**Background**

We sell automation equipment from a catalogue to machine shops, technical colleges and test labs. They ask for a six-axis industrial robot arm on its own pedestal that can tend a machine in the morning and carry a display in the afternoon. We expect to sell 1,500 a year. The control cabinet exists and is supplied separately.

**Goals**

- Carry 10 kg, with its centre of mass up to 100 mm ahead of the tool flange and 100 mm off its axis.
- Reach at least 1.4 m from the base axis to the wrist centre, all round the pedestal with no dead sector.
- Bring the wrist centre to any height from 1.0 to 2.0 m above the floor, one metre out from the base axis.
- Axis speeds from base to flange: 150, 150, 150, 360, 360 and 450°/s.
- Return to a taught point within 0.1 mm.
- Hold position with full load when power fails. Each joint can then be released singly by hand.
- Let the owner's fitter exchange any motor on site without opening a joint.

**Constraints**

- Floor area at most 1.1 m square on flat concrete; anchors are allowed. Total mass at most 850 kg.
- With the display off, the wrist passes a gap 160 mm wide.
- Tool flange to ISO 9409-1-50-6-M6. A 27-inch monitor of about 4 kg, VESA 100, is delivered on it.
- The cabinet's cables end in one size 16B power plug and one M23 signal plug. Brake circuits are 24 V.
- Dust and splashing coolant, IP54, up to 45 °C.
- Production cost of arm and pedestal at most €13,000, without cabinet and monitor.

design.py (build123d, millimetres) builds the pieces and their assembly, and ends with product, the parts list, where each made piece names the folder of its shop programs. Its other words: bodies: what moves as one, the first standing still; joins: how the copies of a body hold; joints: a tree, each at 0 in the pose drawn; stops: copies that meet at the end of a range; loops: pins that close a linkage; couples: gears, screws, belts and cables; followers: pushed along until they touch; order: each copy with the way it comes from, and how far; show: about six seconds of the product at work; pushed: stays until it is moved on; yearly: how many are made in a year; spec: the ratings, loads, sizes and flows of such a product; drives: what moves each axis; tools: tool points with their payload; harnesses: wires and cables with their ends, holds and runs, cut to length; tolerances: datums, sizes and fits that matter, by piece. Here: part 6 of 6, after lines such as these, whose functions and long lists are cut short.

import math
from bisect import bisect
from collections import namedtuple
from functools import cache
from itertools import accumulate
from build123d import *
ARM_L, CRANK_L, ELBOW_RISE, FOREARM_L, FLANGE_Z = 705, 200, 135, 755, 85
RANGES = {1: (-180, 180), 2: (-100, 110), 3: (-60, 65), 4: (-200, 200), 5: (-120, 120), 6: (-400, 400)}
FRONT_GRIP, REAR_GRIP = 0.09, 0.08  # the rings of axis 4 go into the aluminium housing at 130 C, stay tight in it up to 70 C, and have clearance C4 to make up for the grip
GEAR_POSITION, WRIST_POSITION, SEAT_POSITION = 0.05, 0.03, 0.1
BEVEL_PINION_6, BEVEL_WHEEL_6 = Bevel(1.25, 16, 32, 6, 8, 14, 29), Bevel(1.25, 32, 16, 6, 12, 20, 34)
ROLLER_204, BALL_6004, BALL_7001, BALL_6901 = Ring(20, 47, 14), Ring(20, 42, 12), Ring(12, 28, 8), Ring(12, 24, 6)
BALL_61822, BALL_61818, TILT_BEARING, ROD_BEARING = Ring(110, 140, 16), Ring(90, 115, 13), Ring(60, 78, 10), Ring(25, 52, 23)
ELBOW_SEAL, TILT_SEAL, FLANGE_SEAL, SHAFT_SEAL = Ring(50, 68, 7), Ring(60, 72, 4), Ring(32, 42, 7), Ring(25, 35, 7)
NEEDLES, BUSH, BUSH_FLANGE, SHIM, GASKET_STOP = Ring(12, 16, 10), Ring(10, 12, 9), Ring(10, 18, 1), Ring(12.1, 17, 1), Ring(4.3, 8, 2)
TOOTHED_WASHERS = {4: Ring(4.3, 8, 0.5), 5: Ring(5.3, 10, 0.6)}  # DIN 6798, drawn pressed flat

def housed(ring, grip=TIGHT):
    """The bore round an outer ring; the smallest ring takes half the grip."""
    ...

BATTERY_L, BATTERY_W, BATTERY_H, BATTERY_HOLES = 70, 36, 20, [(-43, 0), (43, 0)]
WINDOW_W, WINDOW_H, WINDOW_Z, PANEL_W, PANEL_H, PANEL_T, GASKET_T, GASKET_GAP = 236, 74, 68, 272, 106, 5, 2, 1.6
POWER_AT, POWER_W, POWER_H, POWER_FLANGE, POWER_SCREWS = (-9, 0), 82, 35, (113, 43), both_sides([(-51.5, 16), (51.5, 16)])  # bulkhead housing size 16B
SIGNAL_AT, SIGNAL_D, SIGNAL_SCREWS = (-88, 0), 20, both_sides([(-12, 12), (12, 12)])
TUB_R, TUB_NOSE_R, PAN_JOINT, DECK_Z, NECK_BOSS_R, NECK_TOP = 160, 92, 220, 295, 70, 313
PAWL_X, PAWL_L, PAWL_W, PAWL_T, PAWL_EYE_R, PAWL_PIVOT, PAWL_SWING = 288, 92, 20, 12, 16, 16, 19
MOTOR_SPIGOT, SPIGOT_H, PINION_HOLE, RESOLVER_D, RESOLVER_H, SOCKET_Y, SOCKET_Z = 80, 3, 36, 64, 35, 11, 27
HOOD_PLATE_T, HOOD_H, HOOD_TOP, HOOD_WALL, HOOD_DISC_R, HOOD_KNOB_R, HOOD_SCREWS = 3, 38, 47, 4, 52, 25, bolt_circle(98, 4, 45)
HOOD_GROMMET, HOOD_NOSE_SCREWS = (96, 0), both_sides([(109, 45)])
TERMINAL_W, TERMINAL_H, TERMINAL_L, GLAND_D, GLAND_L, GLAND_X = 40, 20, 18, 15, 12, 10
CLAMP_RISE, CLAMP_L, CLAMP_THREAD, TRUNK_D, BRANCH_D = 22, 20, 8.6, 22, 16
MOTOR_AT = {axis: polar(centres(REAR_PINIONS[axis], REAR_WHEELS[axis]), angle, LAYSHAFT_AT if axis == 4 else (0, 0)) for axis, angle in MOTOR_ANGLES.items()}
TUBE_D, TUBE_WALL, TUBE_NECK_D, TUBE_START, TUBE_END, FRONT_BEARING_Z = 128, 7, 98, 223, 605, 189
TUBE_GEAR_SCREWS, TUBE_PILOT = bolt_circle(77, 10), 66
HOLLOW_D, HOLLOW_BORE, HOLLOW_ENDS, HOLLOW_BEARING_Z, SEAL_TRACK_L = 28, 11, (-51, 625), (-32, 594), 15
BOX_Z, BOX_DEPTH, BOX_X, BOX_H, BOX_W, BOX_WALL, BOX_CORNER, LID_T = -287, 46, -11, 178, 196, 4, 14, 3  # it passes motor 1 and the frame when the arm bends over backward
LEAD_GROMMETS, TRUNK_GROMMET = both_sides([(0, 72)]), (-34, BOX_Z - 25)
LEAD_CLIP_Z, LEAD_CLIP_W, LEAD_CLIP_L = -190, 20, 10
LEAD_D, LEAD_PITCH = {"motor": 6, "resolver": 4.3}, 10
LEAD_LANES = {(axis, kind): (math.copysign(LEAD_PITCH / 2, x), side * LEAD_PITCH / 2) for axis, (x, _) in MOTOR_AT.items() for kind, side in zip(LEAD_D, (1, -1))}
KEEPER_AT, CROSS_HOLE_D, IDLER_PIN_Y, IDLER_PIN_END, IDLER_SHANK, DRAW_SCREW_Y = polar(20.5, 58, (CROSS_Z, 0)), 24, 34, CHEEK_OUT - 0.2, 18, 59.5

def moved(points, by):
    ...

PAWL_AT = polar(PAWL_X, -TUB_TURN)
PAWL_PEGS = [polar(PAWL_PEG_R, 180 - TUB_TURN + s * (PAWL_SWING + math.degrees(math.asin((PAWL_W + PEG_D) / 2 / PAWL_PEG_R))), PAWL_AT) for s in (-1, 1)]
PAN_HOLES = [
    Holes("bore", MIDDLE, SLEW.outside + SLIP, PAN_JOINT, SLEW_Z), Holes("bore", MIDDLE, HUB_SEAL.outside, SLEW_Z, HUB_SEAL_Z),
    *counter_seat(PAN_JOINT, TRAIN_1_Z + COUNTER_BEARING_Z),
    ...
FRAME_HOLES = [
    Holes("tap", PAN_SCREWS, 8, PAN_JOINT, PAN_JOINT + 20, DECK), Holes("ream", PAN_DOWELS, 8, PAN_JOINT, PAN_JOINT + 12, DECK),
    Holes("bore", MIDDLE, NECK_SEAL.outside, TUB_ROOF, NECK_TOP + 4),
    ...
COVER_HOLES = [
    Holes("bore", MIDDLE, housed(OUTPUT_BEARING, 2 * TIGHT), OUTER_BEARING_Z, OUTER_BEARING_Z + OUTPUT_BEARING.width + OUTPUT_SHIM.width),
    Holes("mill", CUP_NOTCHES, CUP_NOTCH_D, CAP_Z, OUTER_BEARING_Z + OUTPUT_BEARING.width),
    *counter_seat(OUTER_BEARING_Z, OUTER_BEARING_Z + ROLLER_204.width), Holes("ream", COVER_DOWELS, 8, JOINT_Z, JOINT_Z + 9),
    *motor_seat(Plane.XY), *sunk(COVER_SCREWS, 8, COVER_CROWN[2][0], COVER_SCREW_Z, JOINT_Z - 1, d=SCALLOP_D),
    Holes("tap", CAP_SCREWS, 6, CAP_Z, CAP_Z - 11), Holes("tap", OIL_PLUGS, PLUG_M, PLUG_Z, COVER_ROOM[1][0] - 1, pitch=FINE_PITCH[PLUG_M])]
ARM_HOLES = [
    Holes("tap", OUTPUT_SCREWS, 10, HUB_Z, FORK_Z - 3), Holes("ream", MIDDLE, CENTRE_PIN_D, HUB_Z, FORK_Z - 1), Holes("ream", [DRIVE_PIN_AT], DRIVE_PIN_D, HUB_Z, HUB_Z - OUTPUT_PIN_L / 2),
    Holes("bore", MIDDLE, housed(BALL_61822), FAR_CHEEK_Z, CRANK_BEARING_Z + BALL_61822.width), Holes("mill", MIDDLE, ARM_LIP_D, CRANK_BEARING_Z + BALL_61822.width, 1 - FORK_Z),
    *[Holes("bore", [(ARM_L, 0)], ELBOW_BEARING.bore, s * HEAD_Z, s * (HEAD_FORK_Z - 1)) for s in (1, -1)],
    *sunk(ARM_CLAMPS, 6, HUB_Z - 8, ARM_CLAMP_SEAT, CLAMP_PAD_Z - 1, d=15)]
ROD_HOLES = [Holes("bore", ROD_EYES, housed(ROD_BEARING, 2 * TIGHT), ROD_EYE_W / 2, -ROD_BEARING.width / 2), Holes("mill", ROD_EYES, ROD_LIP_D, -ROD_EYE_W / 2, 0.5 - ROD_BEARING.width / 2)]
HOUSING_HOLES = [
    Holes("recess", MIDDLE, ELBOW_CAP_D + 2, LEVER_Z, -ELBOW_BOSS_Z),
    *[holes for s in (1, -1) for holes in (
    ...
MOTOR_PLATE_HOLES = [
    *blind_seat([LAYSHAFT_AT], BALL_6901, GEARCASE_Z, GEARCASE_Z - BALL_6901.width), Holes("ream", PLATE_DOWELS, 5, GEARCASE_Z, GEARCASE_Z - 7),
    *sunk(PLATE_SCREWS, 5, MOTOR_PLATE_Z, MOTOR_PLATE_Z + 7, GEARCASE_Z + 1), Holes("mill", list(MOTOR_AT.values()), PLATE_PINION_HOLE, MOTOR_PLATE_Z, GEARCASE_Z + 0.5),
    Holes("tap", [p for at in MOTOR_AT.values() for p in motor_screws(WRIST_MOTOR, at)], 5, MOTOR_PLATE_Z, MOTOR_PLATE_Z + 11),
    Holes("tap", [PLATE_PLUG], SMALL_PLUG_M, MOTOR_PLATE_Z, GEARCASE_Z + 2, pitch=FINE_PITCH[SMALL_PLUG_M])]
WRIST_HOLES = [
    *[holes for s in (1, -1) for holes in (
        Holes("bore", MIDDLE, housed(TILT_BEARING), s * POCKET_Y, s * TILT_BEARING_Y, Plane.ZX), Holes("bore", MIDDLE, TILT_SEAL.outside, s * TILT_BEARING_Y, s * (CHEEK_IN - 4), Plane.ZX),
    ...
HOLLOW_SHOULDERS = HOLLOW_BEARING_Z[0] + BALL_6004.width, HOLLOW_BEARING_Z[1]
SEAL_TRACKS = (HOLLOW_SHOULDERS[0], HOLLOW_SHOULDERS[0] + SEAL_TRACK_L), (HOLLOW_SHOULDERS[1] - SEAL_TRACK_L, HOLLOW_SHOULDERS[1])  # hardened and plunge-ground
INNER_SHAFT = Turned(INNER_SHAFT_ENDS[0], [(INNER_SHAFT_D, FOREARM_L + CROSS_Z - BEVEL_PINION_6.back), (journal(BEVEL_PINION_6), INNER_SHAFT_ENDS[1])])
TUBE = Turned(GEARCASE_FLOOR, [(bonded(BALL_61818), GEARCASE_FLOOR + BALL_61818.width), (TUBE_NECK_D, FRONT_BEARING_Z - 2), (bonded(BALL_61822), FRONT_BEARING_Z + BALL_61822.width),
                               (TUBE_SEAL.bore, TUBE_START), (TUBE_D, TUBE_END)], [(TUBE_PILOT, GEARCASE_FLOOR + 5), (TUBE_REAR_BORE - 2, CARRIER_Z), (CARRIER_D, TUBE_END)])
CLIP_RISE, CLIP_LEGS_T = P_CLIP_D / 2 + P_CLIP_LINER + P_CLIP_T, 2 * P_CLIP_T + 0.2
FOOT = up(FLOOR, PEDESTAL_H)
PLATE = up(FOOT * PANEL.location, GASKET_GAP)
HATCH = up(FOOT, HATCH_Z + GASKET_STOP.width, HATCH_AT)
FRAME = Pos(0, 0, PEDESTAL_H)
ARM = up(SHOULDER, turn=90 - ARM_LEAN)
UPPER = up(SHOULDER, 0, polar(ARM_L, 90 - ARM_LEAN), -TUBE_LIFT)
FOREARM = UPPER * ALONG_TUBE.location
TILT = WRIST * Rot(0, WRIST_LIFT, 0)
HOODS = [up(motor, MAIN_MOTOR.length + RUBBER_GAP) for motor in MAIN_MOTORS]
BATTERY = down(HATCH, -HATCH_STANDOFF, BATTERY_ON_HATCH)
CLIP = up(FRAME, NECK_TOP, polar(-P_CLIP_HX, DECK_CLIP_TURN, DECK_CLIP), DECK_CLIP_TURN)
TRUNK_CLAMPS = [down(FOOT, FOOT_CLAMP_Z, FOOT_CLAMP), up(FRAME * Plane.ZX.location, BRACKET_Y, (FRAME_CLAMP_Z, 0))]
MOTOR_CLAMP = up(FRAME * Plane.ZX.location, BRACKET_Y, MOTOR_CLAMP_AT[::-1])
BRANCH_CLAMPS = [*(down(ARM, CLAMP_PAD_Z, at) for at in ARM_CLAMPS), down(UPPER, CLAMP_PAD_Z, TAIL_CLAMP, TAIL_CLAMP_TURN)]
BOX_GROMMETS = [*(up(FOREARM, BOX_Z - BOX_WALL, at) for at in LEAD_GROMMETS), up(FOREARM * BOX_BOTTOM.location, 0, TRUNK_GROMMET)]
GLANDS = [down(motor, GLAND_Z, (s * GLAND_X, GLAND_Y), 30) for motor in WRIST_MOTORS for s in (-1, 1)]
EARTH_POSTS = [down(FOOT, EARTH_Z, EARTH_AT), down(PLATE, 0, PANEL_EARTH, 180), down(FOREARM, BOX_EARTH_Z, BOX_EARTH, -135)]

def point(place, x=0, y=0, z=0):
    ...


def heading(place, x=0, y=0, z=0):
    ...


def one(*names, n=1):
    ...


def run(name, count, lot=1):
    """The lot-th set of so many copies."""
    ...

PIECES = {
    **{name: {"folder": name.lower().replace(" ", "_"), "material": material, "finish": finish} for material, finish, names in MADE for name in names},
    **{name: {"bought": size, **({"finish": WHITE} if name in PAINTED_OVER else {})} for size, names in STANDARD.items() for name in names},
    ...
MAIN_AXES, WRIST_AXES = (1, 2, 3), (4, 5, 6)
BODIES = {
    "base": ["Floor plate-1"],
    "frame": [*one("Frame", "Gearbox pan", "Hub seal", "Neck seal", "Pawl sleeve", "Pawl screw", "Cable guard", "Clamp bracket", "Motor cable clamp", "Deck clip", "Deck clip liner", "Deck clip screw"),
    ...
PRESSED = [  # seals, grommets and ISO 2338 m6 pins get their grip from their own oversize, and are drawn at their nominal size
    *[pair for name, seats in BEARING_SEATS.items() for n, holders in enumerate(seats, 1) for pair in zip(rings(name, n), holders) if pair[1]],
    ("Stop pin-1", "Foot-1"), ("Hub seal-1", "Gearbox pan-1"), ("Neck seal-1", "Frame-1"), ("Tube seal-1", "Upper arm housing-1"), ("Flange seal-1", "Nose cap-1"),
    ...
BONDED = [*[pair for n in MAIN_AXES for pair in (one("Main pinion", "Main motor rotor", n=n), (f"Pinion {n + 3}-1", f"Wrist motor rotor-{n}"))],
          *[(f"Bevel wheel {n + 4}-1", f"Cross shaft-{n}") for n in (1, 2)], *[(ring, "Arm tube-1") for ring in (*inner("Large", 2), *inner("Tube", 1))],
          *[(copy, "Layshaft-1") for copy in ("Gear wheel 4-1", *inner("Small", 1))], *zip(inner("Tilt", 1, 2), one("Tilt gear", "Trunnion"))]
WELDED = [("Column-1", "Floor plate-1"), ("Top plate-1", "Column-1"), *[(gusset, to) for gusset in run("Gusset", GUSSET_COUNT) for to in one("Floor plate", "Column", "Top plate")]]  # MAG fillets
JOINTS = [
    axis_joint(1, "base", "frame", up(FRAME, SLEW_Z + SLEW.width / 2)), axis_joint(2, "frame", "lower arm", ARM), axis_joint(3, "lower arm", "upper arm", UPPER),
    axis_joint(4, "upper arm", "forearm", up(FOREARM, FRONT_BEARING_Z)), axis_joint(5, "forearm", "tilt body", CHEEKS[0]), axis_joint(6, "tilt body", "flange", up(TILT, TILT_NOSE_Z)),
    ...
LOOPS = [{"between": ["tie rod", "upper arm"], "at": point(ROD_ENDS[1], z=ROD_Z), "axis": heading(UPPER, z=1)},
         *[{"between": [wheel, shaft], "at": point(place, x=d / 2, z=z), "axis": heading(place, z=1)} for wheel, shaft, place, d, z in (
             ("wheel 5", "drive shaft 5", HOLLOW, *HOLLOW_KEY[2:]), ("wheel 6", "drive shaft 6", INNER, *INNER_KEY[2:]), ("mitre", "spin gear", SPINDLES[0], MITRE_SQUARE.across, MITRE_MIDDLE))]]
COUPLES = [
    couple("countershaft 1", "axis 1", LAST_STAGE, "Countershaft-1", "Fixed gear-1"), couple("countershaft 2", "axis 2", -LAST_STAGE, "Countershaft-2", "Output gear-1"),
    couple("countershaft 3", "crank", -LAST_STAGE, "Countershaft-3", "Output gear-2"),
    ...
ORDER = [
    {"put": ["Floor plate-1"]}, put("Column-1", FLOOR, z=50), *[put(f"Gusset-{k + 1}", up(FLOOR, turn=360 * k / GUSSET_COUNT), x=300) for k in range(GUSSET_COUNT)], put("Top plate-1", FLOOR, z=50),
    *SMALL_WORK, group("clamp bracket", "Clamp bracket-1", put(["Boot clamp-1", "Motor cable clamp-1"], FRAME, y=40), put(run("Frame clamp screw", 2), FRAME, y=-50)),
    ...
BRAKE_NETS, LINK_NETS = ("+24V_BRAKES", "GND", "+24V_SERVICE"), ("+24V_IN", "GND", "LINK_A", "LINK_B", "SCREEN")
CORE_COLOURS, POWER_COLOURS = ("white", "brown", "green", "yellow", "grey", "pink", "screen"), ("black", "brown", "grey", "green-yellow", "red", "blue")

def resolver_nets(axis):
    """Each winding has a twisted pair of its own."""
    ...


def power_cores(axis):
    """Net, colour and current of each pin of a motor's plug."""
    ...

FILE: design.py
def power_wires(axis):
    size = "0.75 mm2 flex 600 V" if axis in MAIN_AXES else "0.34 mm2 flex 600 V"
    sources = [*((f"power.{4 * axis - 3 + k}", size) for k in range(4)), *((f"brakes.{axis + k}", "0.34 mm2 flex 600 V") for k in (0, 6))]
    return [[net, source, f"motor {axis}.{pin}", f"{wire} {colour}", amps] for pin, ((net, colour, amps), (source, wire)) in enumerate(zip(power_cores(axis), sources), 1)]


def cable(kind, d, start, end, cores):
    return {"kind": kind, "d": d, "from": start, "to": end, "cores": [[net, str(pin), str(pin), colour, amps] for pin, (net, colour, amps) in enumerate(cores, 1)]}


def resolver_cable(axis, start, end):
    return cable("6x0.08 screened robot cable, twisted pairs", LEAD_D["resolver"], start, end, [(*core, 0.005) for core in zip(resolver_nets(axis), CORE_COLOURS)])


def socket(on, by, place, at, out, row=(0, 1, 0), **more):
    return {"on": on, "by": by, "at": point(place, *at), "out": heading(place, *out), "row": heading(place, *row), **more}


def in_line(by, at, way, mate):
    """One half of a pair of plugs in the connection box."""
    return {"body": "upper arm", "by": by, "at": point(FOREARM, *at), "out": heading(FOREARM, way), "row": heading(FOREARM, y=1), "mates": mate, "keyed": "numbered sleeves"}


def breakout(place, at, along):
    return {"at": point(place, *at), "along": heading(place, *along)}


def clamped(copy, place):
    return {"by": copy, **breakout(place, (0, 0, CLAMP_RISE), (1, 0, 0))}


def led(place, *points):
    return [point(place, *at) for at in points]


def braided(*via):
    return {"via": list(via), "cover": "braid"}


def sheathed(*via):
    """Outside the housings the wires run in a closed PUR sleeve, with glue-lined shrink boots where it branches."""
    return {"via": list(via), "cover": "sleeve"}


PLUGS = {"motor": ("Mini-Fit 2x3", 1), "resolver": ("Micro-Fit 2x4", -1)}
BOX_PLUG_Y = {4: -4, 5: -22, 6: 18}


def box_plug(axis, side):
    return (-5, BOX_PLUG_Y[axis], TRUNK_GROMMET[1] + 10 * side)


MANIPULATOR = {
    "name": "Manipulator", "after": "Wrist screw-1",
    "ends": {
        "power": socket("Connector plate-1", "heavy-duty 32+PE", PLATE, (*POWER_AT, PANEL_T - 10), (0, 0, -1), (1, 0, 0), drawn="Power socket-1", fitted_in_place=True),
        **{f"earth {n}": socket(f"Earth screw-{n}", "ring M5", post, (0, 0, TOOTHED_WASHERS[5].width), (1, 0, 0), (0, 0, 1)) for n, post in enumerate(EARTH_POSTS, 1)},
        "supply": {"board": "Brake board-1", "ref": "J1", "keyed": "numbered sleeves"}, "brakes": {"board": "Brake board-1", "ref": "J2"},
        **{f"input {n}": {"board": "Measurement board-1", "ref": f"J{n}", "keyed": "numbered sleeves and stepped lengths"} for n in RANGES},
        **{f"{kind} {n}": socket(f"Main motor stator-{n}", plug, HOODS[n - 1], (RESOLVER_D / 2, side * SOCKET_Y, SOCKET_Z), (1, 0, 0), fitted_in_place=True)
           for n in MAIN_AXES for kind, (plug, side) in PLUGS.items()},
        **{f"{kind} {n}": in_line(plug, box_plug(n, side), -1, f"Axis {n} {kind} lead.plug") for n in WRIST_AXES for kind, (plug, side) in PLUGS.items()}},
    "holds": {
        "foot clamp": clamped("Trunk clamp-1", TRUNK_CLAMPS[0]), "frame clamp": clamped("Neck boot-1", TRUNK_CLAMPS[1]),
        **{f"arm clamp {n}": clamped(f"Arm clamp-{n}", place) for n, place in enumerate(BRANCH_CLAMPS, 1)},
        "foot": breakout(FOOT, (250, 0, 58), (1, 0, 0)), "inputs": breakout(FOOT, (255, -112, 55), (1, 0, 0)),
        "motor clamp": clamped("Motor cable clamp-1", MOTOR_CLAMP), "deck clip": {"by": "Deck clip liner-1", **breakout(CLIP, (0, 0, CLIP_RISE), (0, 1, 0))},
        "mast": breakout(TRUNK_CLAMPS[1], (25, 0, CLAMP_RISE), (1, 0, 0)), "deck": breakout(MOTOR_CLAMP, (-25, 0, CLAMP_RISE), (1, 0, 0)),
        "box": {"by": "Box grommet-1", **breakout(BOX_GROMMETS[2], (0, 0, BOX_WALL / 2), (0, 0, 1))},
        **{f"hood {n}": {"by": f"Hood grommet-{n}", **breakout(HOODS[n - 1], (*HOOD_GROMMET, HOOD_PLATE_T / 2), (0, 0, 1))} for n in MAIN_AXES}},
    "runs": [
        ["power", 160, "foot"], ["power", 170, "earth 1"], ["power", 60, "earth 2"], ["box", 88, "earth 3"], ["supply", 170, "foot"], ["brakes", 175, "foot"],
        braided("foot", 400, *led(FOOT, (300, -25, 40), (260, -58, 28), (170, -50, 28), (135, -85, 35), (175, -118, 48)), "inputs"),  # a loop that lets the hatch be lifted out
        *[["inputs", 170 - 15 * n, f"input {n}"] for n in RANGES],
        # Along axis 1 the wires lie loose and greased inside foot and boot. They are potted where the boot's collar grips them, and clamped untwisted with the axis at its marks.
        # The boot is threaded on before the plugs, and comes with the harness; the order has it waiting on the frame
        braided("foot", 45, "foot clamp"), ["foot clamp", 645, *led(FOOT, (55, 0, 56), (0, 0, 105), (0, 0, 220), (0, 0, NECK_TOP)), "frame clamp"],
        sheathed("frame clamp", 25, "mast", 190, *led(FRAME, (36, -20, 575), (72, -20, 535)), "motor clamp", 25, "deck"),
        sheathed("deck", 445, *led(FRAME, (80, -35, 400), (115, -82, 360), (165, -135, 345), (240, -160, 355), (285, -125, 415)), "hood 1"),
        sheathed("deck", 435, *led(FRAME, (82, -35, 405), (115, -75, 380), (145, -125, 365), (140, -220, 360), (112, -320, 380)), "hood 2"),
        sheathed("deck", 170, *led(FRAME, (68, -22, 375), (74, 0, 328)), "deck clip", 375, *led(FRAME, (125, 85, 335), (148, 130, 355), (140, 220, 360), (112, 320, 380)), "hood 3"),
        *[[f"hood {n}", 76, f"{kind} {n}"] for n in MAIN_AXES for kind in PLUGS],
        # The two clamps in the lower arm are closed on the harness first and drawn in with it; the order has them waiting there
        sheathed("mast", 435, *led(ARM, (10, -20, 30), (100, 45, 32)), "arm clamp 1", 275, "arm clamp 2", 430, *led(UPPER, (0, 0, 20), (90, 15, 30)), "arm clamp 3",
                 238, *led(UPPER, (270, -53, 34), (-TRUNK_GROMMET[1], 0, 34)), "box"),
        *[["box", length, f"{kind} {n}"] for n, length in zip(WRIST_AXES, (96, 88, 108)) for kind in PLUGS]],
    "wires": [*[wire for n in RANGES for wire in power_wires(n)], *[["PE", f"power.{pin}", f"earth {n}.1", "1.5 mm2 flex green-yellow"] for n, pin in enumerate(("PE", "PE2", 28), 1)],
              *[[net, f"power.{24 + pin}", f"supply.{pin}", f"0.5 mm2 {colour}", amps] for pin, (net, colour, amps) in enumerate(zip(BRAKE_NETS, ("red", "blue", "white"), (2.7, 2.7, 0.6)), 1)]],
    "cables": [resolver_cable(n, f"input {n}", f"resolver {n}") for n in RANGES]}


def wrist_lead(axis, kind):
    """A motor's own lead: forward out of its gland, back between the motors and into the connection box."""
    plug, side = PLUGS[kind]
    n, (x, y) = 2 * (axis - 4) + (side > 0), MOTOR_AT[axis]
    (lane, flank), plug_at = moved([LEAD_LANES[axis, kind]], LEAD_GROMMETS[y < 0])[0], box_plug(axis, side)
    loop = led(FOREARM, (1.2 * x, 1.15 * flank, -175), (0.6 * x, 1.15 * flank, -140), (lane, flank, -180))
    inside = led(FOREARM, (25, flank, plug_at[2]), (55, (flank + plug_at[1]) / 2, plug_at[2]))
    return {"name": f"Axis {axis} {kind} lead", "after": "Tray screw-3",
            "ends": {"gland": socket(f"Lead gland-{n + 1}", "lead", GLANDS[n], (0, 0, GLAND_L), (0, 0, 1)),
                     "plug": in_line(plug, plug_at, 1, f"Manipulator.{kind} {axis}")},
            "holds": {"grommet": {"by": "Four-lead grommet-1" if y < 0 else "Two-lead grommet-1", **breakout(FOREARM, (lane, flank, BOX_Z - BOX_WALL / 2), (0, 0, 1))},
                      **({"clip": {"by": "Lead clip-1", **breakout(FOREARM, (lane, flank, LEAD_CLIP_Z), (0, 0, 1))}} if y < 0 else {})},
            "runs": [["gland", *([198, *loop[:2], "clip", 99] if y < 0 else [300, *loop]), "grommet", 145 if kind == "motor" else 170, *inside, "plug"]],
            "cables": [resolver_cable(axis, "gland", "plug") if kind == "resolver" else cable("6x0.34 cable 600 V", LEAD_D[kind], "gland", "plug", power_cores(axis))]}


HARNESSES = [
    MANIPULATOR, *[wrist_lead(n, kind) for n in WRIST_AXES for kind in PLUGS],
    {"name": "Serial link", "after": "Connector plate screw-1",
     "ends": {"socket": socket("Connector plate-1", "M23 12", PLATE, (*SIGNAL_AT, PANEL_T - 10), (0, 0, -1), drawn="Signal socket-1", fitted_in_place=True),
              "board": {"board": "Measurement board-1", "ref": "J7", "keyed": "numbered sleeves"}},
     "runs": [["socket", 290, *led(FOOT, (310, -80, 66), (280, -35, 78), (310, 15, 78)), "board"]],
     "cables": [cable("4x0.14 screened cable, twisted pairs", 4.4, "socket", "board", zip(LINK_NETS, (*CORE_COLOURS[:4], "screen"), (0.3, 0.3, 0.03, 0.03, 0)))]},
    {"name": "Battery lead", "after": "Board screw-1",
     "ends": {"pack": socket("Backup battery-1", "lead", BATTERY, (0, BATTERY_W / 2, 8), (0, 1, 0), (1, 0, 0)), "board": {"board": "Measurement board-1", "ref": "J8"}},
     "runs": [["pack", 140, *led(HATCH, (-20, 0, -32)), "board"]],
     "wires": [["BATTERY", "pack.1", "board.1", "AWG24 red", 0.01], ["GND", "pack.2", "board.2", "AWG24 black", 0.01]]}]


def close_fits(patterns, position=SEAT_POSITION, sizes=None):
    """A casting's drawing: its bearing seats and pin holes, and the seats that have limits of their own."""
    return {"general": "ISO 2768-mK", "features": [
        {"at": point(holes.plane.location, *at, (holes.mouth + holes.floor) / 2), "d": holes.d, "ra": 1.6,
         **({"size": "H7"} if holes.kind == "ream" else {"size": (sizes or {}).get(holes.d, "JS7"), "position": SEAT_POSITION if at in (PAWL_AT, *PAWL_PEGS) else position})}
        for holes in patterns if holes.kind in ("bore", "ream") for at in holes.at]}


def lengths(datum, faces, place, *features):
    """A shaft's drawing: its faces (radius, z) lie within so much of their place from the datum face."""
    return {"general": "ISO 2768-mK", "datums": [[0, *datum]], "features": [*[{"at": [0, *at], "place": place} for at in faces], *features]}


TOLERANCES = {
    **{name: close_fits(holes, GEAR_POSITION) for name, holes in (("Gearbox pan", PAN_HOLES), ("Frame", FRAME_HOLES), ("Shoulder cover", COVER_HOLES))},
    **{name: close_fits(holes) for name, holes in (("Lower arm", ARM_HOLES), ("Tie rod", ROD_HOLES), ("Motor plate", MOTOR_PLATE_HOLES))},
    "Wrist housing": close_fits(WRIST_HOLES, WRIST_POSITION, {IDLER_SHANK: "H6"}),
    "Upper arm housing": close_fits(HOUSING_HOLES, sizes=dict.fromkeys((housed(BALL_61822, FRONT_GRIP), housed(BALL_61818, REAR_GRIP)), [-0.025, 0])),
    "Arm tube": lengths((TUBE_D / 2 - 5, TUBE_END), [(TUBE_PILOT / 2 + 2, TUBE.start)], 0.3),
    "Hollow shaft": lengths((BALL_6004.bore / 2 + 1, HOLLOW_SHOULDERS[1]), [(BALL_6004.bore / 2 + 1, HOLLOW_SHOULDERS[0]), *((BUSH.outside / 2 + 1, z) for z in HOLLOW_ENDS)], 0.2,
                            *[{"at": [0, SHAFT_SEAL.bore / 2, sum(track) / 2], "size": "h8", "ra": 0.4} for track in SEAL_TRACKS]),
    "Inner shaft": lengths((BEVEL_PINION_6.bore / 2 + 0.25, INNER_SHAFT.outside[0][1]), [(2, INNER_SHAFT.start)], 0.2)}

# The controller limits each peak to what the joint's gears, keys and bearings bear. The tie rod brings the upper arm's moment to motor 3, so motor 2 doesn't carry it.
# Motor 6 turns with axis 4 as well as with axis 5
DRIVES = {1: ("Main", 730, 1600, 150, {}), 2: ("Main", 730, 1600, 150, {}), 3: ("Main", 730, 1000, 150, {"with": "axis 2"}),
          4: ("Wrist", 50, 110, 360, {}), 5: ("Wrist", 45, 70, 360, {"with": "axis 4"}), 6: ("Wrist", 18, 27, 450, {"with": "axis 5"})}

product = {
    "name": "Six-axis industrial robot arm on a pedestal",
    "yearly": 1500,
    "pieces": PIECES,
    "bodies": BODIES,
    "joins": [*[[*pair, "press"] for pair in PRESSED], *[[*pair, "glue"] for pair in BONDED], *[[*pair, "weld"] for pair in WELDED], ["Neck boot-1", "Boot clamp-1", "clamp"]],
    "joints": JOINTS,
    "loops": LOOPS,
    "couples": COUPLES,
    "followers": [{"joint": "stop pawl", "between": ["Stop pawl-1", "Stop pin-1"], "pushed": True}],
    # The controller ends the axes' ranges; stop pin and dampers meet only beyond them.
    "stops": [{"joint": "stop pawl", "at": at, "between": ["Stop pawl-1", peg]} for at, peg in zip((-PAWL_SWING, PAWL_SWING), run("Pawl peg", 2))],
    "drives": [{"joint": f"axis {n}", "by": one(f"{kind} motor stator", f"{kind} motor rotor", n=(n - 1) % 3 + 1), "rated": rated, "peak": peak, "speed": speed, "brake": True, **more}
               for n, (kind, rated, peak, speed, more) in DRIVES.items()],
    "tools": [{"on": "Tool flange-1", "at": point(TILT, z=FLANGE_Z), "payload_kg": 10}],
    "tolerances": TOLERANCES,
    "order": ORDER,  # the oil is filled last, and the floor anchors for work at full speed are set on site; neither is listed
    "harnesses": HARNESSES,
    "show": [
        {"move": {"axis 1": 70, "axis 2": 45, "axis 3": -35, "axis 5": -12}, "seconds": 1.5},
        {"move": {"axis 1": 110, "axis 2": 70, "axis 3": -10, "axis 4": 60, "axis 5": 60, "axis 6": -60}, "seconds": 1.5},
        {"move": {"axis 1": -40, "axis 2": 30, "axis 3": -65, "axis 4": -60, "axis 5": -65, "axis 6": 120}, "seconds": 2},
        {"move": {f"axis {n}": 0 for n in RANGES}, "seconds": 1.5}],
    "spec": {"grams": 755000, "ip": 54, "ambient": 45, "mates": [["Tool flange-1", "PCD 50"], ["Monitor bracket-1", "VESA 100"]]},
}
